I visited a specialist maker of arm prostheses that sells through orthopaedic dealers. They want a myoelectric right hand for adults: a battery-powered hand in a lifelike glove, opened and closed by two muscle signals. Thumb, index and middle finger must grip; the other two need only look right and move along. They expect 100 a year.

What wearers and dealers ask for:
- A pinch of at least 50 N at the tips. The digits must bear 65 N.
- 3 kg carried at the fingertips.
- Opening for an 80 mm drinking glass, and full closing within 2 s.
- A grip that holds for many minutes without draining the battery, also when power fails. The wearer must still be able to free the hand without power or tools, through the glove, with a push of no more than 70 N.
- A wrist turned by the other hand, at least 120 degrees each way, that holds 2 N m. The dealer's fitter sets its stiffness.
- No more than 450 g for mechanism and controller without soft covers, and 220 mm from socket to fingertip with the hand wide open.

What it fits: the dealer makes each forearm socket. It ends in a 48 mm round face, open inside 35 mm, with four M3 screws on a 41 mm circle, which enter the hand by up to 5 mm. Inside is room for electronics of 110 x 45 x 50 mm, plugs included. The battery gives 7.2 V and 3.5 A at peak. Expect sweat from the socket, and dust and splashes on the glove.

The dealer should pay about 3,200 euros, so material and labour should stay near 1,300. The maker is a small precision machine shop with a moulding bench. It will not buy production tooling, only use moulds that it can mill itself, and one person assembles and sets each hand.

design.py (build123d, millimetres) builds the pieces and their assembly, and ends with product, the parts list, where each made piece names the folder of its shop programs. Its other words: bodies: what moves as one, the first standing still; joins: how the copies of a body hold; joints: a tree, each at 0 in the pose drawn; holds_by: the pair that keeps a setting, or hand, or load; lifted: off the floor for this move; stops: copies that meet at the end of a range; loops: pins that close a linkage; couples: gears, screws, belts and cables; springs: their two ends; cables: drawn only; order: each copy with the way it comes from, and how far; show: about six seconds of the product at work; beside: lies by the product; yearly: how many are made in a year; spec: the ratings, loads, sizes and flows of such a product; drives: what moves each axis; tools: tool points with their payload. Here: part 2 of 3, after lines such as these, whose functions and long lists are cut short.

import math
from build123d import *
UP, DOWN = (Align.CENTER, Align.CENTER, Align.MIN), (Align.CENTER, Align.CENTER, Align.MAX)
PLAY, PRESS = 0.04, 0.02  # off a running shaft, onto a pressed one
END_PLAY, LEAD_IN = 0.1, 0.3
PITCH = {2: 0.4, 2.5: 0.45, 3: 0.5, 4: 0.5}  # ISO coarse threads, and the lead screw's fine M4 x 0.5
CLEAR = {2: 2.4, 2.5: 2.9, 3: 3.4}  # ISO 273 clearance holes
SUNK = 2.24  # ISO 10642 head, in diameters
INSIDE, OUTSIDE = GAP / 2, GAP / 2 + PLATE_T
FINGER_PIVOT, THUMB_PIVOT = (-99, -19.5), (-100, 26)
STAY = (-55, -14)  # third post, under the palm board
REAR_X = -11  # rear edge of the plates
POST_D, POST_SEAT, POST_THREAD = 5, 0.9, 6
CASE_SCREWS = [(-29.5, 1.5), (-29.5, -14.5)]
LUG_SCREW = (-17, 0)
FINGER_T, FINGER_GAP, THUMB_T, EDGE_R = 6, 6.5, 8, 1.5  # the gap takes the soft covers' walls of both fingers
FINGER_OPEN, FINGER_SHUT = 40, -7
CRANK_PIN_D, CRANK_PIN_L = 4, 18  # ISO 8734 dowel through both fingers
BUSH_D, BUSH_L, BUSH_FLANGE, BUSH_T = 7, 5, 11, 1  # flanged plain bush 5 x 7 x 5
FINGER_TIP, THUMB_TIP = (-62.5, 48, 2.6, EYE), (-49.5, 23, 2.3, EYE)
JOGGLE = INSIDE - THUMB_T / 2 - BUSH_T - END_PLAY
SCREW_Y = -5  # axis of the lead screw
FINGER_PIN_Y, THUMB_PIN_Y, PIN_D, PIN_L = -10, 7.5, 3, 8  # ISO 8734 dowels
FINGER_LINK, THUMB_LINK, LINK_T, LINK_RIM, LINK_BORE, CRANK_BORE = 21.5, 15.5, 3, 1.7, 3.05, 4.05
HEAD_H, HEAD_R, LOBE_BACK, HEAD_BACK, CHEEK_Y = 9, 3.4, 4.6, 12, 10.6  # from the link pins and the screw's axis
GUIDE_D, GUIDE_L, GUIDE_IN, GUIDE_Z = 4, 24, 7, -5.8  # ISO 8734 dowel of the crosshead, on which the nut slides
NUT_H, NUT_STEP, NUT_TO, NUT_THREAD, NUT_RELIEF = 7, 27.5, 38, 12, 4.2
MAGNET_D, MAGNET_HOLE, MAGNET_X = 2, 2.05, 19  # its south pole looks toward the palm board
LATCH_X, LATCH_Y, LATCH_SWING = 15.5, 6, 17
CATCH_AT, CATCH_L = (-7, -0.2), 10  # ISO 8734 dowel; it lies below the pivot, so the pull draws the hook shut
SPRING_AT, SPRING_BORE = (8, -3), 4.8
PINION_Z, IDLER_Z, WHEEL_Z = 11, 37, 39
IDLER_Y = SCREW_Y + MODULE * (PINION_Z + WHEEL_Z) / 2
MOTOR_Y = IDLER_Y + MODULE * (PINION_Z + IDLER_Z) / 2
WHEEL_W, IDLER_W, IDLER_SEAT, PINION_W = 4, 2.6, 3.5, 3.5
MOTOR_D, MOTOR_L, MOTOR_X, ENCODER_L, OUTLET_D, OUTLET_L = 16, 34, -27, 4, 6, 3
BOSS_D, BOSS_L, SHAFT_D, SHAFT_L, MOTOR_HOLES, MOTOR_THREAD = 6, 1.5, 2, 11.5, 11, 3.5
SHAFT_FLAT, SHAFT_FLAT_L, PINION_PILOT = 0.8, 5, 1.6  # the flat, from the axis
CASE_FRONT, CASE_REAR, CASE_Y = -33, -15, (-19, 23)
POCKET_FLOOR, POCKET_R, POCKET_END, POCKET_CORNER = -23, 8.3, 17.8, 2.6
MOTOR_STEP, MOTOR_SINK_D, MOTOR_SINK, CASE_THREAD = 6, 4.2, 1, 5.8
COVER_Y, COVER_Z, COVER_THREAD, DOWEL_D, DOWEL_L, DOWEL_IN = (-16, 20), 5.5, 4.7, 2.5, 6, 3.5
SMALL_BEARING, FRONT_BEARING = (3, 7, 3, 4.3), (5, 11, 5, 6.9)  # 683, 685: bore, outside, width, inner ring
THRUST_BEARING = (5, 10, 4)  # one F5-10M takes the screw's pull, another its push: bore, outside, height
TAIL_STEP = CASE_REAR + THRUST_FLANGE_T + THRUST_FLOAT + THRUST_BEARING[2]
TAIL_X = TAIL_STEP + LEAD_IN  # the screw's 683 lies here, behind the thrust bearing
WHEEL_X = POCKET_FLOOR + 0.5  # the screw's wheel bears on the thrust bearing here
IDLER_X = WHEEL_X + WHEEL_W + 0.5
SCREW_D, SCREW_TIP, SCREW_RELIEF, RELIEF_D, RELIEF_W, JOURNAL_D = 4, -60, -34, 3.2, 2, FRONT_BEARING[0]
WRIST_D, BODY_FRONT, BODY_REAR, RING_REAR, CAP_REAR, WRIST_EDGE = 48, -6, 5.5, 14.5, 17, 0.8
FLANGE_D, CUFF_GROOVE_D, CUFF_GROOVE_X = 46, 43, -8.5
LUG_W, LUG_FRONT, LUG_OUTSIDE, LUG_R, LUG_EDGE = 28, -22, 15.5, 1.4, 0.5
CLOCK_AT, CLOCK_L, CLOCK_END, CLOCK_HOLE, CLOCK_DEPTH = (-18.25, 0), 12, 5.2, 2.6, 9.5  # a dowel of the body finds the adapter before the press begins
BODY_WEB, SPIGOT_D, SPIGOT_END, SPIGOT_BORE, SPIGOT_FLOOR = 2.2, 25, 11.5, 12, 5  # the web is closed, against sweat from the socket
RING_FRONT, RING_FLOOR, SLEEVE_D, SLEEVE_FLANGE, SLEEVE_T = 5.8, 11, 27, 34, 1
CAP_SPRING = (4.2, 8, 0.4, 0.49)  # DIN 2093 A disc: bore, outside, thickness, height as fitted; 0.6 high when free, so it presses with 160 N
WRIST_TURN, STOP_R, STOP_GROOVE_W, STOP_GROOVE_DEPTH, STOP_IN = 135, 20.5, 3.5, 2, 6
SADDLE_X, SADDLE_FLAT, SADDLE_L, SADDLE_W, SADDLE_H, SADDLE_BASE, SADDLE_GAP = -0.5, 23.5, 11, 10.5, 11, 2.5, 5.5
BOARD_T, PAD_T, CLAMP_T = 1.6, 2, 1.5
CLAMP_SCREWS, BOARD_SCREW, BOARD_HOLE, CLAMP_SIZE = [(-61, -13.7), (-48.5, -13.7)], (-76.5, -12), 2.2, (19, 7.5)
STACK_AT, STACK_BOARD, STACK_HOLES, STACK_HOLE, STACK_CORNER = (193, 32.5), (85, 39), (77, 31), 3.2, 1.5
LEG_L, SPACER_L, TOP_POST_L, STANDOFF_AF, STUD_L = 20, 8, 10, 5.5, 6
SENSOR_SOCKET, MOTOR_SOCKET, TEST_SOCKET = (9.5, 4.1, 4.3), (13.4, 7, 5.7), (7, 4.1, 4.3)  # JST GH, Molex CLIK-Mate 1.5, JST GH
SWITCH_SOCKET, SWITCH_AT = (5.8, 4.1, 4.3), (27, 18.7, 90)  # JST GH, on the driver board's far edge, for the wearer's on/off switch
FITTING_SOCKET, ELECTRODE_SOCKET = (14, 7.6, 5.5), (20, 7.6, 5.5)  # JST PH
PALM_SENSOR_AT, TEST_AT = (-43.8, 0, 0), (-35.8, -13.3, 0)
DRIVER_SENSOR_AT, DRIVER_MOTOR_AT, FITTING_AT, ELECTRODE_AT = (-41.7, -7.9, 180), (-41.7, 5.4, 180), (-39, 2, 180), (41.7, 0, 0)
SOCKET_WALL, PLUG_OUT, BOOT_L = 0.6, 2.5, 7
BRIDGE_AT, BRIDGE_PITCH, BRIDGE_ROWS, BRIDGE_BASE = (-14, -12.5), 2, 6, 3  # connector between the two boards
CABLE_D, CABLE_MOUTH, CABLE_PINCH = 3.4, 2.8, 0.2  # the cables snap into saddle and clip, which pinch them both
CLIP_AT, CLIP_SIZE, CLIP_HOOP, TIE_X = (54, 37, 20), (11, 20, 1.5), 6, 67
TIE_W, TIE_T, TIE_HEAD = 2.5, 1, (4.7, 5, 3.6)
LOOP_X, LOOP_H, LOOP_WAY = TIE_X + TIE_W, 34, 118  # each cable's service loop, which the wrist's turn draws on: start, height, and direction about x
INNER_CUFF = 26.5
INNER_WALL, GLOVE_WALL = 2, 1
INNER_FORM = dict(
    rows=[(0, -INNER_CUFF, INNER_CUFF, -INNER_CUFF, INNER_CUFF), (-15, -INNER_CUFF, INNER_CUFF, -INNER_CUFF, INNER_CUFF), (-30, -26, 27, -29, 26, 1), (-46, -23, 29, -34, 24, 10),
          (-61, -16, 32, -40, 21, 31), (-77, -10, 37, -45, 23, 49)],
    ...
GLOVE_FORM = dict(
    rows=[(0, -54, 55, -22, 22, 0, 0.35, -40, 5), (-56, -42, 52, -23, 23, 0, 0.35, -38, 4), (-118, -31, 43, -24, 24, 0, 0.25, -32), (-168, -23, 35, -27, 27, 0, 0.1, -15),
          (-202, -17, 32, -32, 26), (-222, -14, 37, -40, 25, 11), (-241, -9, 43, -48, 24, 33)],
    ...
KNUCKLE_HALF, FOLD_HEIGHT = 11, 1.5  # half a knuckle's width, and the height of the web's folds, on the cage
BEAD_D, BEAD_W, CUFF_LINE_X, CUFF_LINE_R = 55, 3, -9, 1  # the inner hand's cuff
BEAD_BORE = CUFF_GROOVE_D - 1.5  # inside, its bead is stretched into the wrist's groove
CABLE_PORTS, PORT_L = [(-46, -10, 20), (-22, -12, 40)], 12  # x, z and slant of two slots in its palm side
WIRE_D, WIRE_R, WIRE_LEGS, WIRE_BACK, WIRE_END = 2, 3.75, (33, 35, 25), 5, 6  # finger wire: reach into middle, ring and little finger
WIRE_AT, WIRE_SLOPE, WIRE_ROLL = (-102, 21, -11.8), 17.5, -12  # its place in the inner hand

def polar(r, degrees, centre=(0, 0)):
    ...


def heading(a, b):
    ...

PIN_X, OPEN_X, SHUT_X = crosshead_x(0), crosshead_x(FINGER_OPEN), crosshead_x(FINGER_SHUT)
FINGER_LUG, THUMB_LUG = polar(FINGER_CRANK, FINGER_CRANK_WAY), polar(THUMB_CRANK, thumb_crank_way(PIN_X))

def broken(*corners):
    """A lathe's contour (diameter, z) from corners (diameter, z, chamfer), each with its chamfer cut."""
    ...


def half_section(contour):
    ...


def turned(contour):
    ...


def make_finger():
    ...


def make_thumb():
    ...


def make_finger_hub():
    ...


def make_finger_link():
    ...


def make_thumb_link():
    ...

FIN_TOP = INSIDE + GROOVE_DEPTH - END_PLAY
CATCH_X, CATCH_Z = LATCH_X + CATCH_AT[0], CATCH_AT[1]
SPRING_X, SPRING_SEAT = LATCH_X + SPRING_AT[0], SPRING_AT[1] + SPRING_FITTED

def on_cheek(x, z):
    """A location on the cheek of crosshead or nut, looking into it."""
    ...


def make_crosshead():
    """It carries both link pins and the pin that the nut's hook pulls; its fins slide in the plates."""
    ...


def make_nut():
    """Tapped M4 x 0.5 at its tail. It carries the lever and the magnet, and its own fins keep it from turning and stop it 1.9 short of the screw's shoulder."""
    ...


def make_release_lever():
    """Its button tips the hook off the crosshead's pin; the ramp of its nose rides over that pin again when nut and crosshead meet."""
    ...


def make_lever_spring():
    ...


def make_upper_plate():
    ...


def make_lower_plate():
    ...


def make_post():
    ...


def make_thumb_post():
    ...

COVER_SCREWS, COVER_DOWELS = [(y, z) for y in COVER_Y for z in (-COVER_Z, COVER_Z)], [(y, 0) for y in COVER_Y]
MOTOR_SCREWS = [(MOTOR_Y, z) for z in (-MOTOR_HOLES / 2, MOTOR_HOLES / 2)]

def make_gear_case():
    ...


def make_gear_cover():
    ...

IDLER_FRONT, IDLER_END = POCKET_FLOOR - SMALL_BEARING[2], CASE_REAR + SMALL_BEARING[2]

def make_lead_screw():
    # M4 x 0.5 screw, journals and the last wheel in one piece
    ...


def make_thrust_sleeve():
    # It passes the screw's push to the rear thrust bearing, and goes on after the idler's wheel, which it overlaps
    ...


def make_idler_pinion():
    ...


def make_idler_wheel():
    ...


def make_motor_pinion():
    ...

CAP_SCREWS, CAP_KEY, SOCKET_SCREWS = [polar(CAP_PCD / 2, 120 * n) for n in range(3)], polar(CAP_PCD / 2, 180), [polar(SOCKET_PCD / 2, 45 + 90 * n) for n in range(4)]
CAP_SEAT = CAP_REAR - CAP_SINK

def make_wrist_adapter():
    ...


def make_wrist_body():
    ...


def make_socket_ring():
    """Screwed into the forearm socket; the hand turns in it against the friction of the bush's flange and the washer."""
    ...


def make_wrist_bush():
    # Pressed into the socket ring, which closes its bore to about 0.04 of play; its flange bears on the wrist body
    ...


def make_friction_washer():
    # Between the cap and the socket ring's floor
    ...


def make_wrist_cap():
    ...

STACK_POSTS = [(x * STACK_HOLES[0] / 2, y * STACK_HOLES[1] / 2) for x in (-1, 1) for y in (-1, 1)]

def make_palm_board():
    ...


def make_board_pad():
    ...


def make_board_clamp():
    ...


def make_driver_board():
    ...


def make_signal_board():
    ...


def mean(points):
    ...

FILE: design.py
def hand_cage(rows, digits, heel, web, folds, half):
    """The control cage of a hand: points by name, quads, and the points between the fingers. Rings of the sleeve end in the palm's front, from which the five digits grow; half is half a finger's width."""
    wide = 2 * folds + 4
    rim = [(j, 0) for j in range(wide)] + [(wide, k) for k in range(4)] + [(j, 4) for j in range(wide, 0, -1)] + [(0, k) for k in range(4, 0, -1)]
    points, quads = {}, []

    def bridge(back, front):
        quads.extend((back[i], front[i], front[i + 1 - len(back)], back[i + 1 - len(back)]) for i in range(len(back)))

    def station(z, bones, i, widest):
        x, y, r = bones[i]
        side = (Vector(bones[min(i + 1, len(bones) - 1)][:2]) - Vector(bones[max(i - 1, 0)][:2])).normalized().cross(Vector(0, 0, 1))
        return [Vector(x, y, z) + (side * a * r + Vector(0, 0, b * min(r, widest))) * 1.08 for a, b in ((-1, -1), (1, -1), (1, 1), (-1, 1))]

    # Sleeve; the first ring lies beyond the cuff and only steers the edge
    for i, row in enumerate([(2 * rows[0][0] - rows[1][0], *rows[0][1:]), *rows]):
        x, y0, y1, z0, z1, ball, sag, twist, slant = (*row, 0, 0, 0, 0)[:9]
        for j, k in rim:
            turn = math.radians(-135 + 90 * j / wide if k == 0 else 135 - 90 * j / wide if k == 4 else -45 + 22.5 * k if j else -135 - 22.5 * k)
            s, t = math.cos(turn) * 1.025, math.sin(turn) * 1.015
            palm = y0 - ball * (1 + t) / 2
            high = (z1 - z0) * (1 + t) / 2 * (1 - sag * s)
            points[i, j, k] = Vector(x - slant * (s + 0.8 * t), palm + (y1 - palm) * (1 + s) / 2, z0 + high).rotate(Axis.X, twist)
        bridge([(i, *p) for p in rim], [(i + 1, *p) for p in rim])
    # Digits; neighbouring fingers share the points between their knuckles
    front, cells, shared = len(rows) + 1, [*((wide - 1, k) for k in range(4)), (0, 3)], {}
    for n, ((j, k), (z, *bones)) in enumerate(zip(cells, digits)):
        ring = [(front, j, k), (front, j + 1, k), (front, j + 1, k + 1), (front, j, k + 1)]
        last, r = Vector(bones[-1][:2]), bones[-1][2]
        tip = last + (last - Vector(bones[-2][:2])).normalized() * 0.85 * r
        bones.append((tip.X, tip.Y, 0.6 * r))
        for name, p in zip(ring, station(z, bones, 0, KNUCKLE_HALF if j else math.inf)):
            shared.setdefault(name, []).append(p)
        for i in range(1, len(bones)):
            after = [("digit", n, i, c) for c in range(4)]
            points.update(zip(after, station(z, bones, i, half if j else math.inf)))
            bridge(ring, after)
            ring = after
        quads.append(tuple(ring[::-1]))
    points.update({name: mean(some) for name, some in shared.items()})
    # Palm and web, from the heel and the thumb to the roots of the fingers
    for k in range(5):
        root = points[front, wide - 1, k]
        edge = points.setdefault((front, 0, k), Vector(heel) + (points[front, 0, 3] - Vector(heel)) * (k / 3) ** 1.3)
        start = points.setdefault((front, 1, k), edge + (root - edge) / (wide - 1) - Vector(k, 0, 0))
        for j in range(2, wide - 1):
            f = (j - 1) / (wide - 2)
            points[front, j, k] = start + (root - start) * f + Vector(web * math.sqrt(4 * f * (1 - f)) * k / 3, 0, 0)
    quads.extend(((front, j, k), (front, j, k + 1), (front, j + 1, k + 1), (front, j + 1, k)) for j in range(wide) for k in range(4) if (j, k) not in cells)
    for j in range(2, 2 * folds + 1):
        for name, way in (((front - 1, j, 4), (0, 0, 0.9)), ((front, j, 4), (-0.5, 0, 0.7)), ((front, j, 3), (-0.4, 0, 0))):
            points[name] += Vector(way) * FOLD_HEIGHT * (-1) ** (j + 1)
    return points, quads, [name for name, some in shared.items() if len(some) > 1]


def patches(points, quads):
    """For each quad of a cage, the 4 x 4 poles of its piece of the smooth surface (Catmull-Clark, as bicubic patches)."""
    valence, inner, near = {}, {}, {}
    for quad in quads:
        for a in quad:
            valence[a] = valence.get(a, 0) + 1
    for quad in quads:
        for i, a in enumerate(quad):
            b, c, d = quad[i - 3], quad[i - 2], quad[i - 1]
            inner[quad, a] = (points[a] * valence[a] + (points[b] + points[d]) * 2 + points[c]) / (valence[a] + 5)
            for key in (a, (a, b), (a, d)):
                near.setdefault(key, []).append(inner[quad, a])
    on = {key: mean(some) for key, some in near.items()}
    nets = {(a, b, c, d): [[on[a], on[a, b], on[b, a], on[b]], [on[a, d], inner[q, a], inner[q, b], on[b, c]], [on[d, a], inner[q, d], inner[q, c], on[c, b]], [on[d], on[d, c], on[c, d], on[c]]] for q in quads for a, b, c, d in [q]}
    return nets, on


def hand_skin(wall, **form):
    """Outer faces, inner faces and the faces of the cuff's edge."""
    points, quads, clefts = hand_cage(**form)
    normal = dict.fromkeys(points, Vector())
    for quad in quads:
        a, b, c, d = (points[name] for name in quad)
        for name in quad:
            normal[name] += (c - a).cross(d - b).normalized()
    normal = {name: n.normalized() for name, n in normal.items()}
    _, reach = patches(normal, quads)
    lining = {name: p - normal[name] * wall / reach[name].dot(normal[name]) for name, p in points.items()}
    lining.update({name: Vector(points[name].X, p.Y, p.Z) for name, p in lining.items() if name[0] in (0, 1, 2)})
    lining.update({name: lining[name] + Vector(3 * wall, 0, 0) for name in clefts})
    outer, inner = patches(points, quads)[0], patches(lining, quads)[0]
    kept = [q for q in quads if q[0][0] != 0]
    edge = [Face.make_bezier_surface([[row[0] for row in nets[q]] for nets in (outer, inner)]) for q in kept if q[0][0] == 1]
    return [Face.make_bezier_surface(outer[q]) for q in kept], [Face.make_bezier_surface(inner[q]) for q in kept], edge


BEAD = broken((BEAD_BORE, 0.5, 0.5), (BEAD_D, 0.5, 0.8), (BEAD_D, -BEAD_W + 0.5, 0.8), (2 * INNER_CUFF - INNER_WALL, -BEAD_W + 0.5), (BEAD_BORE, CUFF_GROOVE_X - BODY_FRONT + 1))
ALONG_X = Rot(0, 90, 0)


def cuff_bead():
    return ALONG_X * turned(BEAD)


def cuff_line():
    return Pos(CUFF_LINE_X, 0, 0) * ALONG_X * Solid.make_torus(INNER_CUFF + CUFF_LINE_R / 2, CUFF_LINE_R)


def cable_ports():
    # The cables leave by these slots, which hug them and stretch over their plugs, and pass outside the closed bead to the saddle
    with BuildPart() as ports:
        with BuildSketch(Plane.XZ.offset(INNER_CUFF / 2)):
            for x, z, slant in CABLE_PORTS:
                with Locations((x, z)):
                    SlotOverall(PORT_L, CABLE_D - CABLE_PINCH, rotation=slant)
        extrude(amount=INNER_CUFF)
    return ports.part


def make_inner_hand():
    """Soft shell over the mechanism, with folds in the web so that it opens lightly."""
    outer, inner, edge = hand_skin(**INNER_FORM)
    bead, line, ports = cuff_bead(), cuff_line(), cable_ports()
    with BuildPart() as hand:
        add(Solid(Shell(outer + inner + edge)), clean=False)
        add(bead, clean=False)
        add([line, ports], mode=Mode.SUBTRACT, clean=False)
    return hand.part


WIRE_TURNS = (-WIRE_LEGS[0], 0, -WIRE_LEGS[1], WIRE_BACK, -WIRE_LEGS[2], WIRE_END - WIRE_LEGS[2])  # x of its start, its four bends and its end


def make_finger_wire():
    # One leg lies beside the driven middle finger, and a hairpin in each of ring and little finger carries these along with it
    legs = [[(x, 0, -2 * WIRE_R * n) for x in ends] for n, ends in enumerate(zip(WIRE_TURNS, WIRE_TURNS[1:]))]
    with BuildPart() as wire:
        with BuildLine():
            for leg, after in zip(legs, legs[1:]):
                TangentArc(leg[1], after[0], tangent=Line(*leg) % 1)
            Line(*legs[-1])
        with BuildSketch(Plane.YZ.offset(WIRE_TURNS[0])):
            Circle(WIRE_D / 2)
        sweep()
    return wire.part


def make_glove():
    """Cosmetic glove, pulled over the inner hand and the socket."""
    outer, inner, edge = hand_skin(**GLOVE_FORM)
    with BuildPart() as glove:
        add(Solid(Shell(outer + inner + edge)), clean=False)
    return glove.part


# ---- Bought parts
def screw_shank(size, length):
    return [(size, -length + 0.12 * size), (0.76 * size, -length), (0, -length)]


def socket_head(contour, key, top, depth):
    with BuildPart() as screw:
        revolve(half_section(contour), Axis.Z)
        with BuildSketch(Plane.XY.offset(top)):
            RegularPolygon(key / 2, 6, major_radius=False)
        extrude(amount=-depth, mode=Mode.SUBTRACT)
    return screw.part


def make_countersunk_screw(size, length):
    return socket_head([(0, 0), (SUNK * size, 0), (size, (1 - SUNK) * size / 2), *screw_shank(size, length)], {2: 1.3, 2.5: 1.5, 3: 2}[size], 0, 0.44 * size)


def make_cap_screw(size, length):
    head, key = {2: (3.8, 1.5), 3: (5.5, 2.5)}[size]
    return socket_head([(0, size), (head - 0.3, size), (head, size - 0.2), (head, 0), (size, 0), *screw_shank(size, length)], key, size, 0.55 * size)


def make_button_screw(size, length):
    return socket_head([(0, 0.55 * size), (0.85 * size, 0.55 * size), (1.7 * size, 0.22 * size), (1.9 * size, 0.08 * size), (1.9 * size, 0), (size, 0), *screw_shank(size, length)], 2, 0.55 * size, 0.35 * size)


def make_pan_screw(size, length):
    high = {2: 1.6, 2.5: 2.1}[size]
    with BuildPart() as screw:
        revolve(half_section([(0, high), (1.2 * size, high), (2 * size, 0.45 * high), (2 * size, 0), (size, 0), *screw_shank(size, length)]), Axis.Z)
        with Locations((0, 0, high)), PolarLocations(0, 2, angular_range=180):
            Box(size, size / 4, high / 2, align=DOWN, mode=Mode.SUBTRACT)
    return screw.part


def make_dowel(d, length):
    return turned(broken((0, 0), (d, 0, 0.2), (d, length, 0.2), (0, length)))


def make_inner_ring(bore, outside, width, ring):
    return turned([(bore, 0), (ring, 0), (ring, width), (bore, width)])


def make_outer_ring(bore, outside, width, ring):
    rim = outside - (ring - bore)
    return turned([(ring + 0.1, 0.3), (rim, 0.3), (rim, 0), (outside, 0), (outside, width), (rim, width), (rim, width - 0.3), (ring + 0.1, width - 0.3)])


def make_housing_washer(bore, outside, height):
    """Of a thrust bearing, with its ball cage."""
    return turned([(bore + 0.2, 0), (outside, 0), (outside, 0.3 * height), (outside - 0.6, 0.3 * height), (outside - 0.6, 0.7 * height), (bore + 0.2, 0.7 * height)])


def make_shaft_washer(bore, outside, height):
    return turned([(bore, 0.7 * height), (outside - 0.2, 0.7 * height), (outside - 0.2, height), (bore, height)])


def make_thumb_bush():
    return turned(broken((POST_D, BUSH_T, 0.3), (BUSH_FLANGE, BUSH_T), (BUSH_FLANGE, 0), (BUSH_D, 0), (BUSH_D, BUSH_T - BUSH_L, 0.3), (POST_D, BUSH_T - BUSH_L)))


def make_disc_spring(bore, outside, thickness, height):
    """As fitted; it stands on its outer edge."""
    return turned([(outside, 0), (outside, thickness), (bore, height), (bore, height - thickness)])


def make_motor():
    with BuildPart() as motor:
        revolve(half_section(broken((SHAFT_D + 0.1, BOSS_L), (BOSS_D, BOSS_L, 0.2), (BOSS_D, 0), (MOTOR_D, 0, 0.4), (MOTOR_D, -MOTOR_L, 0.4), (0, -MOTOR_L), (0, -MOTOR_THREAD), (SHAFT_D + 0.1, -MOTOR_THREAD))), Axis.Z)
        with GridLocations(MOTOR_HOLES, 0, 2, 1):
            Hole(2 / 2, MOTOR_THREAD)
    return motor.part


def make_motor_encoder():
    end = -MOTOR_L - ENCODER_L
    return turned(broken((0, -MOTOR_L), (MOTOR_D - 1, -MOTOR_L), (MOTOR_D - 1, end, 1.5), (OUTLET_D + 2, end), (OUTLET_D - 1, end - OUTLET_L), (0, end - OUTLET_L)))


def make_motor_shaft():
    with BuildPart() as shaft:
        revolve(half_section(broken((0, SHAFT_L), (SHAFT_D, SHAFT_L, 0.2), (SHAFT_D, -MOTOR_THREAD), (0, -MOTOR_THREAD))), Axis.Z)
        with Locations((SHAFT_FLAT, 0, SHAFT_L)):
            Box(SHAFT_D, SHAFT_D, SHAFT_FLAT_L, align=(Align.MIN, Align.CENTER, Align.MAX), mode=Mode.SUBTRACT)
    return shaft.part


def make_standoff(length, stud):
    with BuildPart() as standoff:
        with BuildSketch():
            RegularPolygon(STANDOFF_AF / 2, 6, major_radius=False)
        extrude(amount=length)
        with Locations((0, 0, length)):
            Hole(3 / 2, STUD_L)
        if stud:
            Cylinder(3 / 2, STUD_L, align=DOWN)
        else:
            Hole(3 / 2, STUD_L)
    return standoff.part


def socket_room(width, depth, height):
    return depth - 1.2, width - 4 * SOCKET_WALL, height - 2 * SOCKET_WALL


def make_socket(width, depth, height):
    """A side-entry socket; its mouth lies at x = 0 and faces +x."""
    behind = (Align.MAX, Align.CENTER, Align.CENTER)
    with BuildPart() as socket:
        with Locations((0, 0, height / 2)):
            Box(depth, width, height, align=behind)
            chamfer(socket.edges().filter_by(Axis.X).group_by(Axis.Z)[-1], LEAD_IN)
            Box(*socket_room(width, depth, height), align=behind, mode=Mode.SUBTRACT)
        with Locations((0, 0, height)):
            Box(1.5, width / 3, 3 * SOCKET_WALL, align=behind, mode=Mode.SUBTRACT)  # keyway
    return socket.part


def make_plug(width, depth, height, boot):
    """The plug of that socket, with a sleeve that gathers its wires into the cable."""
    length, across, high = socket_room(width, depth, height)
    with BuildPart() as plug:
        with Locations((-length, 0, height / 2)):
            Box(length + PLUG_OUT, across + 2 * PRESS, high + 2 * PRESS, align=(Align.MIN, Align.CENTER, Align.CENTER))
        with Locations((-1.4, 0, height - SOCKET_WALL)):
            Box(1.4 + PLUG_OUT, width / 3 - 0.2, SOCKET_WALL, align=(Align.MIN, Align.CENTER, Align.MIN))  # key
        with Locations((END_PLAY, 0, height / 2)):
            Box(PLUG_OUT - END_PLAY, width - 1, height - 0.4, align=(Align.MIN, Align.CENTER, Align.CENTER))
        if boot:
            for x, wide in ((PLUG_OUT, width - 1.5), (PLUG_OUT + boot, CABLE_D + 2.5)):
                with BuildSketch(Plane.YZ.offset(x)), Locations((0, height / 2)):
                    RectangleRounded(wide, height - 0.6, 1.2)
            loft()
    return plug.part


def make_bridge(pins):
    """Header (pins) or socket between the boards, each standing on its own board at z = 0."""
    high = BRIDGE_BASE if pins else SPACER_L - BRIDGE_BASE
    with BuildPart() as half:
        Box(BRIDGE_ROWS * BRIDGE_PITCH, 2 * BRIDGE_PITCH, high, align=UP)
        with Locations((0, 0, high)), GridLocations(BRIDGE_PITCH, BRIDGE_PITCH, BRIDGE_ROWS, 2):
            Box(0.5, 0.5, 3.5, align=UP if pins else DOWN, mode=Mode.ADD if pins else Mode.SUBTRACT)
    return half.part


SADDLE_CABLE = SADDLE_H - 1.5 - CABLE_D / 2 - 0.2
PAIR_SLOT = (2 * CABLE_D + 0.2, CABLE_D - CABLE_PINCH)  # round both cables


def make_saddle():
    """Two open hoops on a base; the cables run along y."""
    with BuildPart() as saddle:
        Box(SADDLE_W, SADDLE_L, SADDLE_H, align=UP)
        fillet(saddle.edges().filter_by(Axis.Y).group_by(Axis.Z)[-1], 2.5)
        with Locations((0, 0, SADDLE_BASE)):
            Box(SADDLE_W, SADDLE_GAP, SADDLE_H, align=UP, mode=Mode.SUBTRACT)
        with BuildSketch(Plane.XZ), Locations((0, SADDLE_CABLE)):
            SlotOverall(*PAIR_SLOT)
            Rectangle(CABLE_MOUTH, SADDLE_H, align=(Align.CENTER, Align.MIN))
        extrude(amount=SADDLE_L, both=True, mode=Mode.SUBTRACT)
        Hole(CLEAR[2.5] / 2, SADDLE_BASE)
    return saddle.part


def make_clip():
    """It grips both cables, which run along x through the origin, and rides on them: it keeps them side by side, and its plain base slides on the forearm socket."""
    length, width, base = CLIP_SIZE
    with BuildPart() as clip:
        with Locations((0, -3, -PAIR_SLOT[1] / 2)):
            Box(length, width, base, align=DOWN)
        fillet(clip.edges().filter_by(Axis.Z), 1)
        with BuildSketch(Plane.YZ):
            RectangleRounded(2 * CABLE_D + 3, CABLE_D + 2.6, 1)
            SlotOverall(*PAIR_SLOT, mode=Mode.SUBTRACT)
            Rectangle(CABLE_MOUTH, CABLE_D, align=(Align.CENTER, Align.MIN), mode=Mode.SUBTRACT)
        extrude(amount=CLIP_HOOP / 2, both=True)
    return clip.part


def make_tie(both):
    # Drawn round one cable or both, which run along x, with its tail cut off
    with BuildPart() as tie:
        with BuildSketch(Plane.YZ):
            for rim, mode in ((2 * TIE_T, Mode.ADD), (0, Mode.SUBTRACT)):
                SlotOverall(*(size + rim for size in PAIR_SLOT), mode=mode) if both else Circle((CABLE_D + rim) / 2, mode=mode)
        extrude(amount=TIE_W / 2, both=True)
        with Locations((0, -1.5, CABLE_D / 2 + 0.2)):
            Box(*TIE_HEAD, align=UP)
    return tie.part


LEAN, ROLL = 5.8, 3.9
HAND = Pos(0, 0, WRIST_D / 2 * math.cos(math.radians(LEAN)) - (BODY_FRONT + WRIST_EDGE) * math.sin(math.radians(LEAN))) * Rot(0, -LEAN, 0) * Rot(ROLL, 0, 0)
INNER_HAND = Pos(41, 113.5, 27.4) * Rot(0, 0, -0.5) * Rot(0, 6, 0) * Rot(39, 0, 0)
FINGER_WIRE = INNER_HAND * Pos(*WIRE_AT) * Rot(0, 0, WIRE_SLOPE) * Rot(WIRE_ROLL, 0, 0)
GLOVE = Pos(125.5, 213.5, 22.7) * Rot(0, 0, -5.8) * Rot(0, 1.8, 0) * Rot(48, 0, 0)
PALM = HAND * Pos(0, 0, OUTSIDE + PAD_T)
DRIVER = Pos(*STACK_AT, LEG_L)
SIGNAL = DRIVER * Pos(0, 0, BOARD_T + SPACER_L)
SADDLE = HAND * ALONG_X * Location((0, SADDLE_FLAT, SADDLE_X), (-90, 0, 0))
SLIDE = HAND * Pos(PIN_X, SCREW_Y)


def axial(x=0, y=0, z=0):
    return HAND * Pos(x, y, z) * ALONG_X


def facing(side, z, point):
    return HAND * Location((*point, side * z), (0 if side > 0 else 180, 0, 0))


def linked(pin_y, pivot, lug):
    return HAND * Pos(PIN_X, pin_y, -LINK_T / 2) * Rot(0, 0, heading((PIN_X, pin_y), (pivot[0] + lug[0], pivot[1] + lug[1])))


def spring_pair(place, height):
    """Two disc springs, rim to rim, on that seat."""
    return [place * Pos(0, 0, height) * Rot(turn, 0, 0) for turn in (180, 0)]


def soldered(board, place):
    return board * Pos(*place[:2], BOARD_T) * Rot(0, 0, place[2])


if __name__ == "__main__":
    finger, post, bush, pin, dowel = make_finger(), make_post(), make_thumb_bush(), make_dowel(PIN_D, PIN_L), make_dowel(DOWEL_D, DOWEL_L)
    small_inner, small_outer = make_inner_ring(*SMALL_BEARING), make_outer_ring(*SMALL_BEARING)
    m3, m25, m2 = make_countersunk_screw(3, 6), make_countersunk_screw(2.5, 8), make_countersunk_screw(2, 8)
    motor_screw, clamp_screw, cap_screw = make_cap_screw(2, 6), make_pan_screw(2, 8), make_button_screw(3, 8)
    housing_washer, shaft_washer, cap_spring, anchor_tie = make_housing_washer(*THRUST_BEARING), make_shaft_washer(*THRUST_BEARING), make_disc_spring(*CAP_SPRING), make_tie(True)
    leg, spacer, top_post, sensor_socket = make_standoff(LEG_L, False), make_standoff(SPACER_L, True), make_standoff(TOP_POST_L, True), make_socket(*SENSOR_SOCKET)
    small_seats = [axial(IDLER_FRONT, IDLER_Y), axial(CASE_REAR, IDLER_Y), axial(TAIL_X, SCREW_Y)]
    thrust_seats = [axial(WHEEL_X - THRUST_BEARING[2], SCREW_Y), axial(TAIL_STEP, SCREW_Y) * Rot(180, 0, 0)]
    cap_seats = [axial(CAP_SEAT) * Pos(*p) for p in CAP_SCREWS]
    assembly = Compound(children=[
        HAND * make_lower_plate(),  # Lower plate-1
        HAND * make_upper_plate(),  # Upper plate-1
        *[HAND * Pos(*p) * post for p in (FINGER_PIVOT, STAY)],  # Post
        HAND * Pos(*THUMB_PIVOT) * make_thumb_post(),  # Thumb post-1
        *[facing(s, z, p) * m3 for s in (-1, 1) for z, p in ((OUTSIDE, FINGER_PIVOT), (OUTSIDE, STAY), (OUTSIDE - JOGGLE, THUMB_PIVOT))],  # Post screw
        *[facing(s, OUTSIDE, p) * m25 for s in (-1, 1) for p in CASE_SCREWS],  # Case screw
        *[HAND * Pos(*FINGER_PIVOT, s * (FINGER_GAP + FINGER_T) / 2) * finger for s in (-1, 1)],  # Finger
        HAND * Pos(*FINGER_PIVOT) * make_finger_hub(),  # Finger hub-1
        HAND * Pos(*FINGER_PIVOT) * Pos(*FINGER_LUG, -CRANK_PIN_L / 2) * make_dowel(CRANK_PIN_D, CRANK_PIN_L),  # Crank pin-1
        HAND * Pos(*THUMB_PIVOT) * make_thumb(),  # Thumb-1
        *[facing(s, THUMB_T / 2, THUMB_PIVOT) * bush for s in (-1, 1)],  # Thumb bush
        SLIDE * make_crosshead(),  # Crosshead-1
        SLIDE * on_cheek(CATCH_X, CATCH_Z) * Pos(0, 0, -CATCH_L) * make_dowel(PIN_D, CATCH_L),  # Catch pin-1
        axial(PIN_X + HEAD_BACK - GUIDE_IN, SCREW_Y, GUIDE_Z) * make_dowel(GUIDE_D, GUIDE_L),  # Guide pin-1
        SLIDE * make_nut(),  # Nut-1
        SLIDE * on_cheek(LATCH_X, 0) * Pos(0, 0, -PIN_L) * pin,  # Lever pin-1
        SLIDE * Pos(LATCH_X, LATCH_Y) * Rot(90, 0, 0) * make_release_lever(),  # Release lever-1
        SLIDE * Pos(SPRING_X, LATCH_Y, SPRING_AT[1]) * make_lever_spring(),  # Lever spring-1
        *[HAND * Pos(PIN_X, y, -PIN_L / 2) * pin for y in (FINGER_PIN_Y, THUMB_PIN_Y)],  # Link pin
        HAND * Pos(*THUMB_PIVOT) * Pos(*THUMB_LUG, -PIN_L / 2) * pin,  # Link pin-3
        SLIDE * Pos(MAGNET_X, 0, FIN_TOP - MAGNET_D) * make_dowel(MAGNET_D, MAGNET_D),  # Magnet-1
        linked(FINGER_PIN_Y, FINGER_PIVOT, FINGER_LUG) * make_finger_link(),  # Finger link-1
        linked(THUMB_PIN_Y, THUMB_PIVOT, THUMB_LUG) * make_thumb_link(),  # Thumb link-1
        HAND * make_gear_case(),  # Gear case-1
        HAND * make_gear_cover(),  # Gear cover-1
        *[axial(CASE_REAR - DOWEL_IN, *p) * dowel for p in COVER_DOWELS],  # Cover dowel
        *[axial(REAR_X, *p) * m2 for p in COVER_SCREWS],  # Cover screw
        axial(MOTOR_X, MOTOR_Y) * make_motor(),  # Motor-1
        axial(MOTOR_X, MOTOR_Y) * make_motor_encoder(),  # Motor encoder-1
        axial(MOTOR_X, MOTOR_Y) * make_motor_shaft(),  # Motor shaft-1
        *[axial(POCKET_FLOOR - MOTOR_SINK, *p) * motor_screw for p in MOTOR_SCREWS],  # Motor screw
        axial(MOTOR_X + SHAFT_L - PINION_W, MOTOR_Y) * make_motor_pinion(),  # Motor pinion-1
        axial(0, IDLER_Y) * Rot(0, 0, 180 / PINION_Z) * make_idler_pinion(),  # Idler pinion-1
        axial(IDLER_X + IDLER_W, IDLER_Y) * Rot(180, 0, 0) * make_idler_wheel(),  # Idler wheel-1
        axial(0, SCREW_Y) * make_lead_screw(),  # Lead screw-1
        axial(0, SCREW_Y) * make_thrust_sleeve(),  # Thrust sleeve-1
        *[p * small_outer for p in small_seats],  # Small bearing outer ring
        *[p * small_inner for p in small_seats],  # Small bearing inner ring
        axial(CASE_FRONT, SCREW_Y) * make_outer_ring(*FRONT_BEARING),  # Front bearing outer ring-1

        axial(CASE_FRONT, SCREW_Y) * make_inner_ring(*FRONT_BEARING),  # Front bearing inner ring-1
        *[p * housing_washer for p in thrust_seats],  # Thrust bearing housing washer
        *[p * shaft_washer for p in thrust_seats],  # Thrust bearing shaft washer
        axial() * make_wrist_adapter(),  # Wrist adapter-1
        *[facing(s, LUG_OUTSIDE, LUG_SCREW) * m3 for s in (-1, 1)],  # Lug screw
        axial() * make_wrist_body(),  # Wrist body-1
        axial(CLOCK_END - CLOCK_L) * Pos(*CLOCK_AT) * make_dowel(DOWEL_D, CLOCK_L),  # Wrist dowel-1
        axial(SPIGOT_END - DOWEL_IN) * Pos(*CAP_KEY) * dowel,  # Cap dowel-1
        axial() * make_wrist_bush(),  # Wrist bush-1
        axial() * make_socket_ring(),  # Socket ring-1
        axial(RING_FRONT + STOP_IN - PIN_L) * Pos(STOP_R, 0) * pin,  # Stop pin-1
        axial(RING_FLOOR) * make_friction_washer(),  # Friction washer-1
        axial() * make_wrist_cap(),  # Wrist cap-1
        *[p * cap_spring for place in cap_seats for p in spring_pair(place, CAP_SPRING[3])],  # Cap spring
        *[place * Pos(0, 0, 2 * CAP_SPRING[3]) * cap_screw for place in cap_seats],  # Cap screw
        SADDLE * make_saddle(),  # Cable saddle-1
        SADDLE * Pos(0, 0, SADDLE_BASE) * make_pan_screw(2.5, 8),  # Saddle screw-1
        HAND * Pos(0, 0, OUTSIDE) * make_board_pad(),  # Board pad-1
        PALM * make_palm_board(),  # Palm board-1
        PALM * Pos(0, 0, BOARD_T) * make_board_clamp(),  # Board clamp-1
        *[PALM * Pos(*p, BOARD_T + CLAMP_T) * clamp_screw for p in CLAMP_SCREWS],  # Clamp screw
        PALM * Pos(*BOARD_SCREW, BOARD_T) * make_pan_screw(2, 6),  # Board screw-1
        soldered(PALM, TEST_AT) * make_socket(*TEST_SOCKET),  # Test socket-1
        *[p * sensor_socket for p in (soldered(PALM, PALM_SENSOR_AT), soldered(DRIVER, DRIVER_SENSOR_AT))],  # Sensor socket
        soldered(PALM, PALM_SENSOR_AT) * make_plug(*SENSOR_SOCKET, 0),  # Palm plug-1
        soldered(DRIVER, DRIVER_SENSOR_AT) * make_plug(*SENSOR_SOCKET, BOOT_L),  # Sensor plug-1
        soldered(DRIVER, DRIVER_MOTOR_AT) * make_socket(*MOTOR_SOCKET),  # Motor socket-1
        soldered(DRIVER, DRIVER_MOTOR_AT) * make_plug(*MOTOR_SOCKET, BOOT_L),  # Motor plug-1
        soldered(DRIVER, SWITCH_AT) * make_socket(*SWITCH_SOCKET),  # Switch socket-1
        DRIVER * make_driver_board(),  # Driver board-1
        SIGNAL * make_signal_board(),  # Signal board-1
        DRIVER * Pos(*BRIDGE_AT, BOARD_T) * make_bridge(True),  # Bridge header-1
        SIGNAL * Pos(*BRIDGE_AT) * Rot(180, 0, 0) * make_bridge(False),  # Bridge socket-1
        soldered(SIGNAL, FITTING_AT) * make_socket(*FITTING_SOCKET),  # Fitting socket-1
        soldered(SIGNAL, ELECTRODE_AT) * make_socket(*ELECTRODE_SOCKET),  # Electrode socket-1
        *[DRIVER * Pos(*p, -LEG_L) * leg for p in STACK_POSTS],  # Leg
        *[DRIVER * Pos(*p, BOARD_T) * spacer for p in STACK_POSTS],  # Spacer
        *[SIGNAL * Pos(*p, BOARD_T) * top_post for p in STACK_POSTS],  # Top standoff
        Pos(*CLIP_AT) * make_clip(),  # Cable clip-1
        Pos(TIE_X, CLIP_AT[1] - CABLE_D / 2 - 0.1, CLIP_AT[2]) * make_tie(False),  # Cable tie-1
        SADDLE * Pos(0, 0, SADDLE_CABLE) * Rot(0, 0, 90) * anchor_tie,  # Anchor tie-1
        INNER_HAND * make_inner_hand(),  # Inner hand-1
        FINGER_WIRE * make_finger_wire(),  # Finger wire-1
        GLOVE * make_glove(),  # Glove-1
    ])


# ---- The product
def at(x, y=0, z=0, frame=HAND):
    return list((frame * Pos(x, y, z)).position)


def way(x, y, z, frame=HAND):
    return list(((frame * Pos(x, y, z)).position - frame.position).normalized())


def copies(name, *numbers):
    return [f"{name}-{n}" for n in numbers]


def made(folder, material, finish, **more):
    return {"folder": folder, "material": material, "finish": finish, **more}


def bought(name, material, finish, grams, **more):
    return {"bought": name, "material": material, "finish": finish, "grams": grams, **more}


def thread(male, size, start, end):
    return {"male": male, "d": size, "pitch": PITCH[size], "from": list(start), "to": list(end)}


def nylon_standoff(length, stud, grams):
    other = thread(True, 3, (0, 0, 0), (0, 0, -STUD_L)) if stud else thread(False, 3, (0, 0, 0), (0, 0, STUD_L))
    return bought(f"{'male-female ' * stud}hexagon standoff M3 x {length}, 5.5 across flats, nylon", "PA6", WHITE, grams, threads=[thread(False, 3, (0, 0, length), (0, 0, length - STUD_L)), other])


def put(names, direction, travel):
    return {"put": names if isinstance(names, list) else [names], "from": direction, "travel": travel}


def lead_out(board, place, size, length):
    """Where a cable leaves the plug of that socket."""
    return at(length, 0, size[2] / 2, soldered(board, place))


def service_loop(side, plug):
    """A cable's way from behind that side of the clip to its plug: four equal arcs, which bow toward the forearm's axis."""
    start, rise = Vector(LOOP_X, CLIP_AT[1] + side * CABLE_OFF, CLIP_AT[2]), Vector(0, *polar(LOOP_H, LOOP_WAY))
    run = Vector(plug) - start
    along, up = polar(1, 2 * heading((0, 0), (run.length / 2, LOOP_H)))
    stations = [("palm", 0, 1, 0), ("palm", 0.5, along, up), ("socket ring", 1, 1, 0), ("socket ring", 0.5, along, -up)]
    return [[body, list(start + run * n / 4 + rise * high), list(run.normalized() * a + rise.normalized() * b)] for n, (body, high, a, b) in enumerate(stations)]


ALU, STAINLESS, GEAR_STEEL = "aluminium 6061-T6", "stainless steel 303", "case-hardening steel 16MnCr5"
GOLD, CHAMPAGNE, WHITE = "#e8a62e anodised aluminium", "#e9bf8c anodised aluminium", "#f6f1e4 plastic"
MOTOR = "coreless DC motor 16 x 34 with two-channel encoder, 7.2 V, 12700 rpm, 1.6 ohm, 6 mN m rated, 16 mN m at 3 A"
THRUST = "thrust ball bearing F5-10M, 5 x 10 x 4"
REAR, FRONT, ABOVE, BELOW = way(1, 0, 0), way(-1, 0, 0), way(0, 0, 1), way(0, 0, -1)
FINGER_PIN, FINGER_PAD = ((FINGER_PIVOT[0] + p[0], FINGER_PIVOT[1] + p[1]) for p in (FINGER_LUG, FINGER_TIP))
THUMB_PIN, THUMB_PAD = ((THUMB_PIVOT[0] + p[0], THUMB_PIVOT[1] + p[1]) for p in (THUMB_LUG, THUMB_TIP))
PINCH = 65  # newtons
WIRE_PATH = [at(*move, Rot(*INNER_HAND.orientation)) for move in ((20, 6, -1), (19, -3, 6), (22, -22, 12), (14, 3, 7), (75, 0, 0))]  # out of the fingers and through the cuff
CABLE_Y, CABLE_OFF = SADDLE_FLAT + SADDLE_CABLE, CABLE_D / 2 + 0.1
MOTOR_LEAD, SENSOR_LEAD = lead_out(DRIVER, DRIVER_MOTOR_AT, MOTOR_SOCKET, PLUG_OUT + BOOT_L), lead_out(DRIVER, DRIVER_SENSOR_AT, SENSOR_SOCKET, PLUG_OUT + BOOT_L)
# What turns with the palm: the first so many copies of each piece
PALM_PIECES = {"Lower plate": 1, "Upper plate": 1, "Post": 2, "Thumb post": 1, "Post screw": 6, "Case screw": 4, "Gear case": 1, "Gear cover": 1, "Cover dowel": 2, "Cover screw": 4,
               "Motor": 1, "Motor encoder": 1, "Motor screw": 2, "Small bearing outer ring": 3, "Front bearing outer ring": 1, "Thrust bearing housing washer": 2,
               "Wrist adapter": 1, "Lug screw": 2, "Wrist body": 1, "Wrist dowel": 1, "Cap dowel": 1, "Friction washer": 1, "Wrist cap": 1, "Cap spring": 6, "Cap screw": 3,
               "Board pad": 1, "Palm board": 1, "Board clamp": 1, "Clamp screw": 2, "Board screw": 1, "Test socket": 1, "Sensor socket": 1, "Palm plug": 1,
               "Cable saddle": 1, "Saddle screw": 1, "Anchor tie": 1, "Cable clip": 1, "Cable tie": 1}  # the last two ride on the cables, and go only part of the way round

product = {
    "name": "Myoelectric prosthetic hand",
    "yearly": 100,
    "pieces": {
        "Upper plate": made("upper_plate", ALU, CHAMPAGNE),
        "Lower plate": made("lower_plate", ALU, CHAMPAGNE),
        "Post": made("post", STAINLESS, "stainless steel"),
        "Thumb post": made("thumb_post", STAINLESS, "stainless steel"),
        "Finger": made("finger", ALU, GOLD),
        "Finger hub": made("finger_hub", "phosphor bronze", "bronze"),
        "Thumb": made("thumb", ALU, GOLD),
        "Finger link": made("finger_link", "nickel silver", "nickel"),
        "Thumb link": made("thumb_link", "nickel silver", "nickel"),
        "Crosshead": made("crosshead", STAINLESS, "stainless steel"),
        "Nut": made("nut", "phosphor bronze", "bronze", threads=[thread(False, SCREW_D, (NUT_TO, 0, 0), (NUT_TO - NUT_THREAD, 0, 0))]),
        "Release lever": made("release_lever", GEAR_STEEL, "blackened steel"),
        "Lever spring": made("lever_spring", "stainless steel 304", "stainless steel"),
        "Lead screw": made("lead_screw", GEAR_STEEL, "blackened steel", threads=[thread(True, SCREW_D, (0, 0, SCREW_TIP), (0, 0, SCREW_RELIEF - RELIEF_W))]),
        "Thrust sleeve": made("thrust_sleeve", STAINLESS, "stainless steel"),
        "Idler pinion": made("idler_pinion", GEAR_STEEL, "blackened steel"),
        "Idler wheel": made("idler_wheel", "brass C360", "brass"),
        "Motor pinion": made("motor_pinion", "alloy steel 42CrMo4", "blackened steel"),
        "Gear case": made("gear_case", ALU, "#8b8d94 anodised aluminium"),
        "Gear cover": made("gear_cover", ALU, "#8b8d94 anodised aluminium"),
        "Wrist adapter": made("wrist_adapter", ALU, GOLD),
        "Wrist body": made("wrist_body", ALU, "polished aluminium"),
        "Wrist bush": made("wrist_bush", "acetal (POM)", "white plastic"),
        "Friction washer": made("friction_washer", "acetal (POM)", "white plastic"),
        "Socket ring": made("socket_ring", ALU, "#ecc584 anodised aluminium"),
        "Wrist cap": made("wrist_cap", ALU, GOLD),
        "Board pad": made("board_pad", "acetal (POM)", "black plastic"),
        "Board clamp": made("board_clamp", "acetal (POM)", "black plastic"),
        "Palm board": made("palm_board", "FR4", "#3f9e5a plastic"),
        "Driver board": made("driver_board", "FR4", "#2c6b3c plastic"),
        "Signal board": made("signal_board", "FR4", "#2c6b3c plastic"),
        "Inner hand": made("inner_hand", "silicone", "#f8d296 rubber"),
        "Finger wire": made("finger_wire", "stainless steel 304", "stainless steel"),
        "Glove": made("glove", "silicone", "#f2a868 rubber"),
        "Motor": bought(MOTOR, "steel", "nickel", 36, threads=[thread(False, 2, (x, 0, 0), (x, 0, -MOTOR_THREAD)) for x in (-MOTOR_HOLES / 2, MOTOR_HOLES / 2)]),
        "Motor encoder": bought(MOTOR, "PBT-GF30", "black plastic", 2),
        "Motor shaft": bought(MOTOR, "steel", "steel", 0.4),
        "Small bearing outer ring": {"bought": "BEARING 683"},
        "Small bearing inner ring": {"bought": "BEARING 683"},
        "Front bearing outer ring": {"bought": "BEARING 685"},
        "Front bearing inner ring": {"bought": "BEARING 685"},
        "Thrust bearing housing washer": bought(THRUST, "bearing steel 100Cr6", "ground steel", 0.8),
        "Thrust bearing shaft washer": bought(THRUST, "bearing steel 100Cr6", "ground steel", 0.5),
        "Thumb bush": bought("flanged plain bush 5 x 7 x 5, flange 11, plastic", "filled pa6 with solid lubricant", "dark grey plastic", 0.2),
        **{name: bought("hardened dowel pin 3 m6 x 8, steel, ISO 8734", "hardened steel, 60 HRC", "ground steel", 0.44) for name in ("Link pin", "Lever pin", "Stop pin")},
        "Catch pin": bought("hardened dowel pin 3 m6 x 10, steel, ISO 8734", "hardened steel, 60 HRC", "ground steel", 0.55),
        "Guide pin": bought("hardened dowel pin 4 m6 x 24, steel, ISO 8734", "hardened steel, 60 HRC", "ground steel", 2.35),
        "Crank pin": bought("hardened dowel pin 4 m6 x 18, steel, ISO 8734", "hardened steel, 60 HRC", "ground steel", 1.76),
        **{name: {"bought": "ISO2338 2.5x6"} for name in ("Cover dowel", "Cap dowel")},
        "Wrist dowel": {"bought": "ISO2338 2.5x12"},
        "Magnet": {"bought": "MAGNET 2x2"},
        "Cap spring": bought("disc spring DIN 2093 A, 8 x 4.2 x 0.4, free height 0.6, 210 N, stainless", "stainless spring steel 301", "stainless steel", 0.11, flexible=True),
        **{name: {"bought": size, "finish": "stainless steel"} for name, size in (
            ("Post screw", "ISO10642 M3x6"), ("Lug screw", "ISO10642 M3x6"), ("Case screw", "ISO10642 M2.5x8"), ("Cap screw", "ISO7380 M3x8"), ("Cover screw", "ISO10642 M2x8"),
            ("Motor screw", "ISO4762 M2x6"), ("Saddle screw", "ISO7045 M2.5x8"), ("Clamp screw", "ISO7045 M2x8"))},
        "Board screw": {"bought": "ISO7045 M2x6", "finish": "blackened steel"},
        "Leg": nylon_standoff(LEG_L, False, 0.5),
        "Spacer": nylon_standoff(SPACER_L, True, 0.25),
        "Top standoff": nylon_standoff(TOP_POST_L, True, 0.3),
        "Switch socket": bought("JST GH socket SM02B-GHS-TB, 2 ways, 1 A", "PA6", WHITE, 0.1),
        "Test socket": bought("JST GH socket SM03B-GHS-TB, 3 ways, 1 A", "PA6", WHITE, 0.1),
        "Sensor socket": bought("JST GH socket SM05B-GHS-TB, 5 ways, 1 A", "PA6", WHITE, 0.2),
        "Palm plug": bought("JST GH plug GHR-05V-S, 5 ways, 1 A", "PA6", WHITE, 0.1),
        "Sensor plug": bought("JST GH plug GHR-05V-S with sleeve, 5 ways, 1 A", "PA6", WHITE, 0.3),
        "Motor socket": bought("Molex CLIK-Mate socket 502585-0670, 6 ways, 3 A", "PA6", WHITE, 0.5),
        "Motor plug": bought("Molex CLIK-Mate plug 502578-0600 with sleeve, 6 ways, 3 A", "PA6", WHITE, 0.6),
        "Fitting socket": bought("JST PH socket S5B-PH-SM4-TB, 5 ways, 2 A", "PA6", WHITE, 0.5),
        "Electrode socket": bought("JST PH socket S8B-PH-SM4-TB, 8 ways, 2 A", "PA6", WHITE, 0.8),
        "Bridge header": bought("pin header 2 x 6, 2 mm pitch, surface mount, 2 A", "PA6-GF30", "black plastic", 0.4),
        "Bridge socket": bought("pin socket 2 x 6, 2 mm pitch, surface mount, 2 A", "PA6-GF30", "black plastic", 0.5),
        "Cable saddle": bought("nylon cable saddle 11 x 10.5, screw mount", "PA6", WHITE, 0.7),
        "Cable clip": bought("nylon twin cable clip 20 x 11, plain base", "PA6", WHITE, 0.5),
        "Cable tie": bought("nylon cable tie 2.5 wide, drawn tight and trimmed", "PA6", WHITE, 0.1),
        "Anchor tie": bought("cable tie 2.5 x 100, nylon, 80 N, drawn tight and trimmed", "PA6", "black plastic", 0.15),
    },
    # Behind the saddle nothing anchors the cables before their plugs. Under the glove they lie flat on that socket and enter it by a slot 100 mm behind the saddle, with their service loops inside.
    # Turning the wrist lays them round the socket in a long helix, as the glove twists, and draws the length for it from the loops; the stop pin ends the turn before these are taut
    "bodies": {
        "socket ring": ["Socket ring-1", "Wrist bush-1", "Stop pin-1"],  # the forearm's side of the wrist, with the controller
        "palm": [copy for name, count in PALM_PIECES.items() for copy in copies(name, *range(1, count + 1))],
        "fingers": ["Finger-1", "Finger-2", "Finger hub-1", "Crank pin-1"],
        "thumb": ["Thumb-1", "Thumb bush-1", "Thumb bush-2", "Link pin-3"],
        "crosshead": ["Crosshead-1", "Link pin-1", "Link pin-2", "Catch pin-1", "Guide pin-1"],
        "nut": ["Nut-1", "Lever pin-1", "Magnet-1"],
        "lever": ["Release lever-1"],
        "finger link": ["Finger link-1"],
        "thumb link": ["Thumb link-1"],
        "screw": ["Lead screw-1", "Thrust sleeve-1", "Front bearing inner ring-1", "Small bearing inner ring-3", "Thrust bearing shaft washer-1", "Thrust bearing shaft washer-2"],
        "idler": ["Idler pinion-1", "Idler wheel-1", "Small bearing inner ring-1", "Small bearing inner ring-2"],
        "rotor": ["Motor shaft-1", "Motor pinion-1"],
    },
    # Every screw in metal takes a medium thread locker, which the joins leave out
    "joins": [
        *[[finger, other, "press"] for finger in copies("Finger", 1, 2) for other in ("Finger hub-1", "Crank pin-1")],
        *[[other, "Thumb-1", "press"] for other in ("Thumb bush-1", "Thumb bush-2", "Link pin-3")],  # the bushes are sold oversize and caught by their flanges
        *[[pin, "Crosshead-1", "press"] for pin in ("Link pin-1", "Link pin-2", "Catch pin-1", "Guide pin-1")],
        ["Magnet-1", "Nut-1", "glue"], ["Lever pin-1", "Nut-1", "press"],
        ["Finger wire-1", "Inner hand-1", "glue"],  # silicone adhesive along its legs
        *[[other, "Gear case-1", "press"] for other in ("Front bearing outer ring-1", "Small bearing outer ring-1", "Cover dowel-1", "Cover dowel-2")],
        *[[ring, "Gear cover-1", "press"] for ring in copies("Small bearing outer ring", 2, 3)],
        ["Idler wheel-1", "Idler pinion-1", "press"], ["Motor pinion-1", "Motor shaft-1", "glue"],
        *[[other, "Wrist body-1", "press"] for other in ("Wrist adapter-1", "Wrist dowel-1", "Cap dowel-1")],
        *[[other, "Socket ring-1", "press"] for other in ("Stop pin-1", "Wrist bush-1")],
        *[[socket, "Palm board-1", "solder"] for socket in ("Test socket-1", "Sensor socket-1")],
        *[[socket, "Driver board-1", "solder"] for socket in ("Sensor socket-2", "Motor socket-1", "Switch socket-1", "Bridge header-1")],
        *[[socket, "Signal board-1", "solder"] for socket in ("Fitting socket-1", "Electrode socket-1", "Bridge socket-1")],
        ["Palm plug-1", "Sensor socket-1", "press"], ["Sensor plug-1", "Sensor socket-2", "press"], ["Motor plug-1", "Motor socket-1", "press"],  # the plugs latch, and a finger frees them
    ],
    "joints": [
        {"name": "wrist", "type": "hinge", "on": "socket ring", "moves": "palm", "at": at(RING_FLOOR), "axis": REAR, "range": [-WRIST_TURN, WRIST_TURN], "holds_by": ["Friction washer-1", "Socket ring-1"], "lifted": True},
        {"name": "grip", "type": "hinge", "on": "palm", "moves": "fingers", "at": at(*FINGER_PIVOT), "axis": ABOVE, "range": [FINGER_SHUT, FINGER_OPEN], "lifted": True},
        {"name": "thumb", "type": "hinge", "on": "palm", "moves": "thumb", "at": at(*THUMB_PIVOT), "axis": ABOVE},
        {"name": "crosshead", "type": "slide", "on": "palm", "moves": "crosshead", "at": at(PIN_X, SCREW_Y), "axis": REAR, "range": [OPEN_X - PIN_X, SHUT_X - PIN_X]},
        {"name": "nut", "type": "slide", "on": "palm", "moves": "nut", "at": at(MAGNET_X, 0, 0, SLIDE), "axis": REAR, "range": [OPEN_X - PIN_X, SHUT_X - PIN_X]},
        {"name": "lever", "type": "hinge", "on": "nut", "moves": "lever", "at": at(LATCH_X, LATCH_Y, 0, SLIDE), "axis": way(0, -1, 0), "range": [0, LATCH_SWING]},
        {"name": "finger link", "type": "hinge", "on": "crosshead", "moves": "finger link", "at": at(PIN_X, FINGER_PIN_Y), "axis": ABOVE},
        {"name": "thumb link", "type": "hinge", "on": "crosshead", "moves": "thumb link", "at": at(PIN_X, THUMB_PIN_Y), "axis": ABOVE},
        {"name": "screw", "type": "hinge", "on": "palm", "moves": "screw", "at": at(CASE_FRONT, SCREW_Y), "axis": REAR},
        {"name": "idler", "type": "hinge", "on": "palm", "moves": "idler", "at": at(POCKET_FLOOR, IDLER_Y), "axis": REAR},
        {"name": "rotor", "type": "hinge", "on": "palm", "moves": "rotor", "at": at(MOTOR_X, MOTOR_Y), "axis": REAR},
    ],
    "stops": [*({"joint": "wrist", "at": end, "between": ["Wrist body-1", "Stop pin-1"]} for end in (-WRIST_TURN, WRIST_TURN)),
              *({"joint": joint, "at": end - PIN_X, "between": [copy, "Lower plate-1"]} for joint, end, copy in (("crosshead", OPEN_X, "Crosshead-1"), ("nut", SHUT_X, "Nut-1"))),
              *({"joint": "lever", "at": end, "between": ["Release lever-1", "Nut-1"]} for end in (0, LATCH_SWING))],
    "springs": [{"copy": "Lever spring-1", "from": ["lever", at(SPRING_X, LATCH_Y, SPRING_AT[1], SLIDE)], "to": ["nut", at(SPRING_X, LATCH_Y, SPRING_SEAT, SLIDE)]}],
    "loops": [{"between": ["finger link", "fingers"], "at": at(*FINGER_PIN), "axis": ABOVE}, {"between": ["thumb link", "thumb"], "at": at(*THUMB_PIN), "axis": ABOVE}],
    "couples": [{"follows": "nut", "drive": "crosshead", "ratio": 1, "between": ["Release lever-1", "Catch pin-1"]},
                {"follows": "screw", "drive": "nut", "ratio": -360 / PITCH[SCREW_D], "between": ["Lead screw-1", "Nut-1"]},
                {"follows": "idler", "drive": "screw", "ratio": -WHEEL_Z / PINION_Z, "between": ["Idler pinion-1", "Lead screw-1"]},
                {"follows": "rotor", "drive": "idler", "ratio": -IDLER_Z / PINION_Z, "between": ["Motor pinion-1", "Idler wheel-1"]}],
    # 16 mN m x 11.9 x 0.92 turns the greased M4 x 0.5 screw with 175 mN m, which pulls 600 N; the controller's current is trimmed on a grip gauge to 550 N, a pinch of 59 to 66 N.
    # Hook and pin carry that pull by their shape, not by friction, and bear the 1060 N that the screw would pull at a friction of 0.04.
    # The screw locks itself down to a friction of 0.04; its stroke takes 1.4 s. The torques hold near the shut hand, the thumb's share included; wide open they are 70% of that, at the same pinch
    "drives": [{"joint": "grip", "by": ["Motor-1", "Motor shaft-1"], "rated": 3.5, "peak": 9.6, "speed": 33}],
    "tools": [{"on": "Finger-2", "at": at(*FINGER_PAD), "payload_kg": 3}],
    # Rails: 7.2 V, 3 A peak from the wearer's protected battery pack at the driver board's J1, through fuse F1 and transistor Q1; 3.3 V, 50 mA from its regulator.
    # Stop: the wearer's on/off switch, at the switch socket, and the signal board's SW1 each turn Q1 off. Like battery and electrodes, that switch sits in the forearm socket's wall, where it is pressed through the glove.
    # Motor: DRV8251 bridge, limited to 3 A, through the resettable 1.1 A fuse F2, by two 0.25 mm2 cores of the first cable. Encoder: 3.3 V and two channels, by that cable's other four cores.
    # Hall sensors of the palm board: 3.3 V, position and two home marks, by the second cable. The electrodes plug into the signal board, whose controller reaches all these by the bridge header.
    # The motor's cable turns back in a fixed loop of about two diameters' radius; all other bends have more than three.
    "cables": [
        {"d": CABLE_D, "cores": 6, "finish": "#2a201c rubber", "through": [
            ["palm", at(MOTOR_X - MOTOR_L - ENCODER_L - OUTLET_L, MOTOR_Y), FRONT], ["palm", at(-75.5, 19, 6.5), way(0, 0.55, 0.85)], ["palm", at(-68, 23.5, 13), way(1, 0.15, 0.1)], ["palm", at(-42, 27.5, 7), way(1, 0, -0.25)],
            ["palm", at(SADDLE_X - SADDLE_L, CABLE_Y, -CABLE_OFF), REAR], ["palm", at(SADDLE_X + SADDLE_L, CABLE_Y, -CABLE_OFF), REAR],
            ["palm", [CLIP_AT[0], CLIP_AT[1] + CABLE_OFF, CLIP_AT[2]], [1, 0, 0]], *service_loop(1, MOTOR_LEAD), ["socket ring", MOTOR_LEAD, [1, 0, 0]]]},
        {"d": CABLE_D, "cores": 5, "finish": "#2a201c rubber", "through": [
            ["palm", lead_out(PALM, PALM_SENSOR_AT, SENSOR_SOCKET, PLUG_OUT), way(0.6, 0.8, 0)], ["palm", at(-35, 14, 17), way(0.5, 0.8, -0.2)], ["palm", at(-25, 26, 9), way(0.8, 0.4, -0.5)],
            ["palm", at(SADDLE_X - SADDLE_L / 2, CABLE_Y, CABLE_OFF), REAR], ["palm", at(SADDLE_X + SADDLE_L, CABLE_Y, CABLE_OFF), REAR],
            ["palm", [CLIP_AT[0], CLIP_AT[1] - CABLE_OFF, CLIP_AT[2]], [1, 0, 0]], *service_loop(-1, SENSOR_LEAD), ["socket ring", SENSOR_LEAD, [1, -0.15, 0]]]},
    ],
    "order": [
        {"group": "motor", "steps": [{"put": ["Motor-1", "Motor encoder-1", "Motor shaft-1"]}, put("Motor pinion-1", REAR, 6)]},
        {"group": "idler", "steps": [{"put": ["Idler pinion-1"]}, put("Idler wheel-1", REAR, 8)]},
        {"group": "cover", "steps": [{"put": ["Gear cover-1"]}, *(put([f"Small bearing outer ring-{n}", f"Small bearing inner ring-{n}"], FRONT, 9) for n in (2, 3))]},
        {"group": "nut", "steps": [{"put": ["Nut-1"]}, put("Magnet-1", ABOVE, 4), put("Lever spring-1", BELOW, 20), put("Release lever-1", BELOW, 15), put("Lever pin-1", way(0, 1, 0), 10)]},
        {"group": "crosshead", "steps": [
            {"put": ["Crosshead-1"]}, put("Guide pin-1", REAR, 9), put(["Finger link-1", "Thumb link-1"], FRONT, 12), put(copies("Link pin", 1, 2), ABOVE, 16),
            put("@nut", REAR, 28), put("Catch pin-1", way(0, 1, 0), 16)]},
        {"group": "thumb", "steps": [{"put": ["Thumb-1"]}, put("Thumb bush-1", BELOW, 6), put("Thumb bush-2", ABOVE, 6)]},
        {"group": "lower finger", "steps": [{"put": ["Finger-1"]}, put(["Finger hub-1", "Crank pin-1"], ABOVE, 10)]},
        {"group": "digits", "steps": [{"put": ["@crosshead"]}, put("@thumb", way(-1, 0.5, 0), 14), put("Link pin-3", ABOVE, 16), put("@lower finger", BELOW, 22), put("Finger-2", ABOVE, 10)]},
        {"group": "drive", "steps": [
            {"put": ["Gear case-1"]}, put(["Front bearing outer ring-1", "Front bearing inner ring-1"], FRONT, 7), put(["Small bearing outer ring-1", "Small bearing inner ring-1"], REAR, 13),
            put(["Thrust bearing housing washer-1", "Thrust bearing shaft washer-1"], REAR, 14), put(copies("Cover dowel", 1, 2), REAR, 6),
            put("@motor", FRONT, 20), put(copies("Motor screw", 1, 2), REAR, 17), put("Lead screw-1", REAR, 50), put("@idler", REAR, 14),
            put("Thrust sleeve-1", REAR, 10), put(["Thrust bearing housing washer-2", "Thrust bearing shaft washer-2"], REAR, 9),
            put("@cover", REAR, 9), put(copies("Cover screw", 1, 2, 3, 4), REAR, 10), put("@digits", FRONT, 25)]},  # the motor winds the screw into the nut
        {"group": "socket ring", "steps": [{"put": ["Socket ring-1"]}, put(["Wrist bush-1", "Stop pin-1"], FRONT, 7)]},
        {"group": "wrist body", "steps": [{"put": ["Wrist body-1"]}, put(["Wrist dowel-1", "Cap dowel-1"], REAR, 20)]},
        {"group": "wrist", "steps": [
            {"put": ["Wrist adapter-1"]}, put("@wrist body", REAR, 11), put("Cable saddle-1", way(0, 1, 0), 4), put("Saddle screw-1", way(0, 1, 0), 18),
            put("@socket ring", REAR, 11), put("Friction washer-1", REAR, 6), put("Wrist cap-1", REAR, 7),
            put(copies("Cap spring", 1, 3, 5), REAR, 5), put(copies("Cap spring", 2, 4, 6), REAR, 5), put(copies("Cap screw", 1, 2, 3), REAR, 12)]},
        {"group": "palm board", "steps": [{"put": ["Palm board-1"]}, put(["Test socket-1", "Sensor socket-1"], ABOVE, 3), put("Palm plug-1", REAR, 6)]},
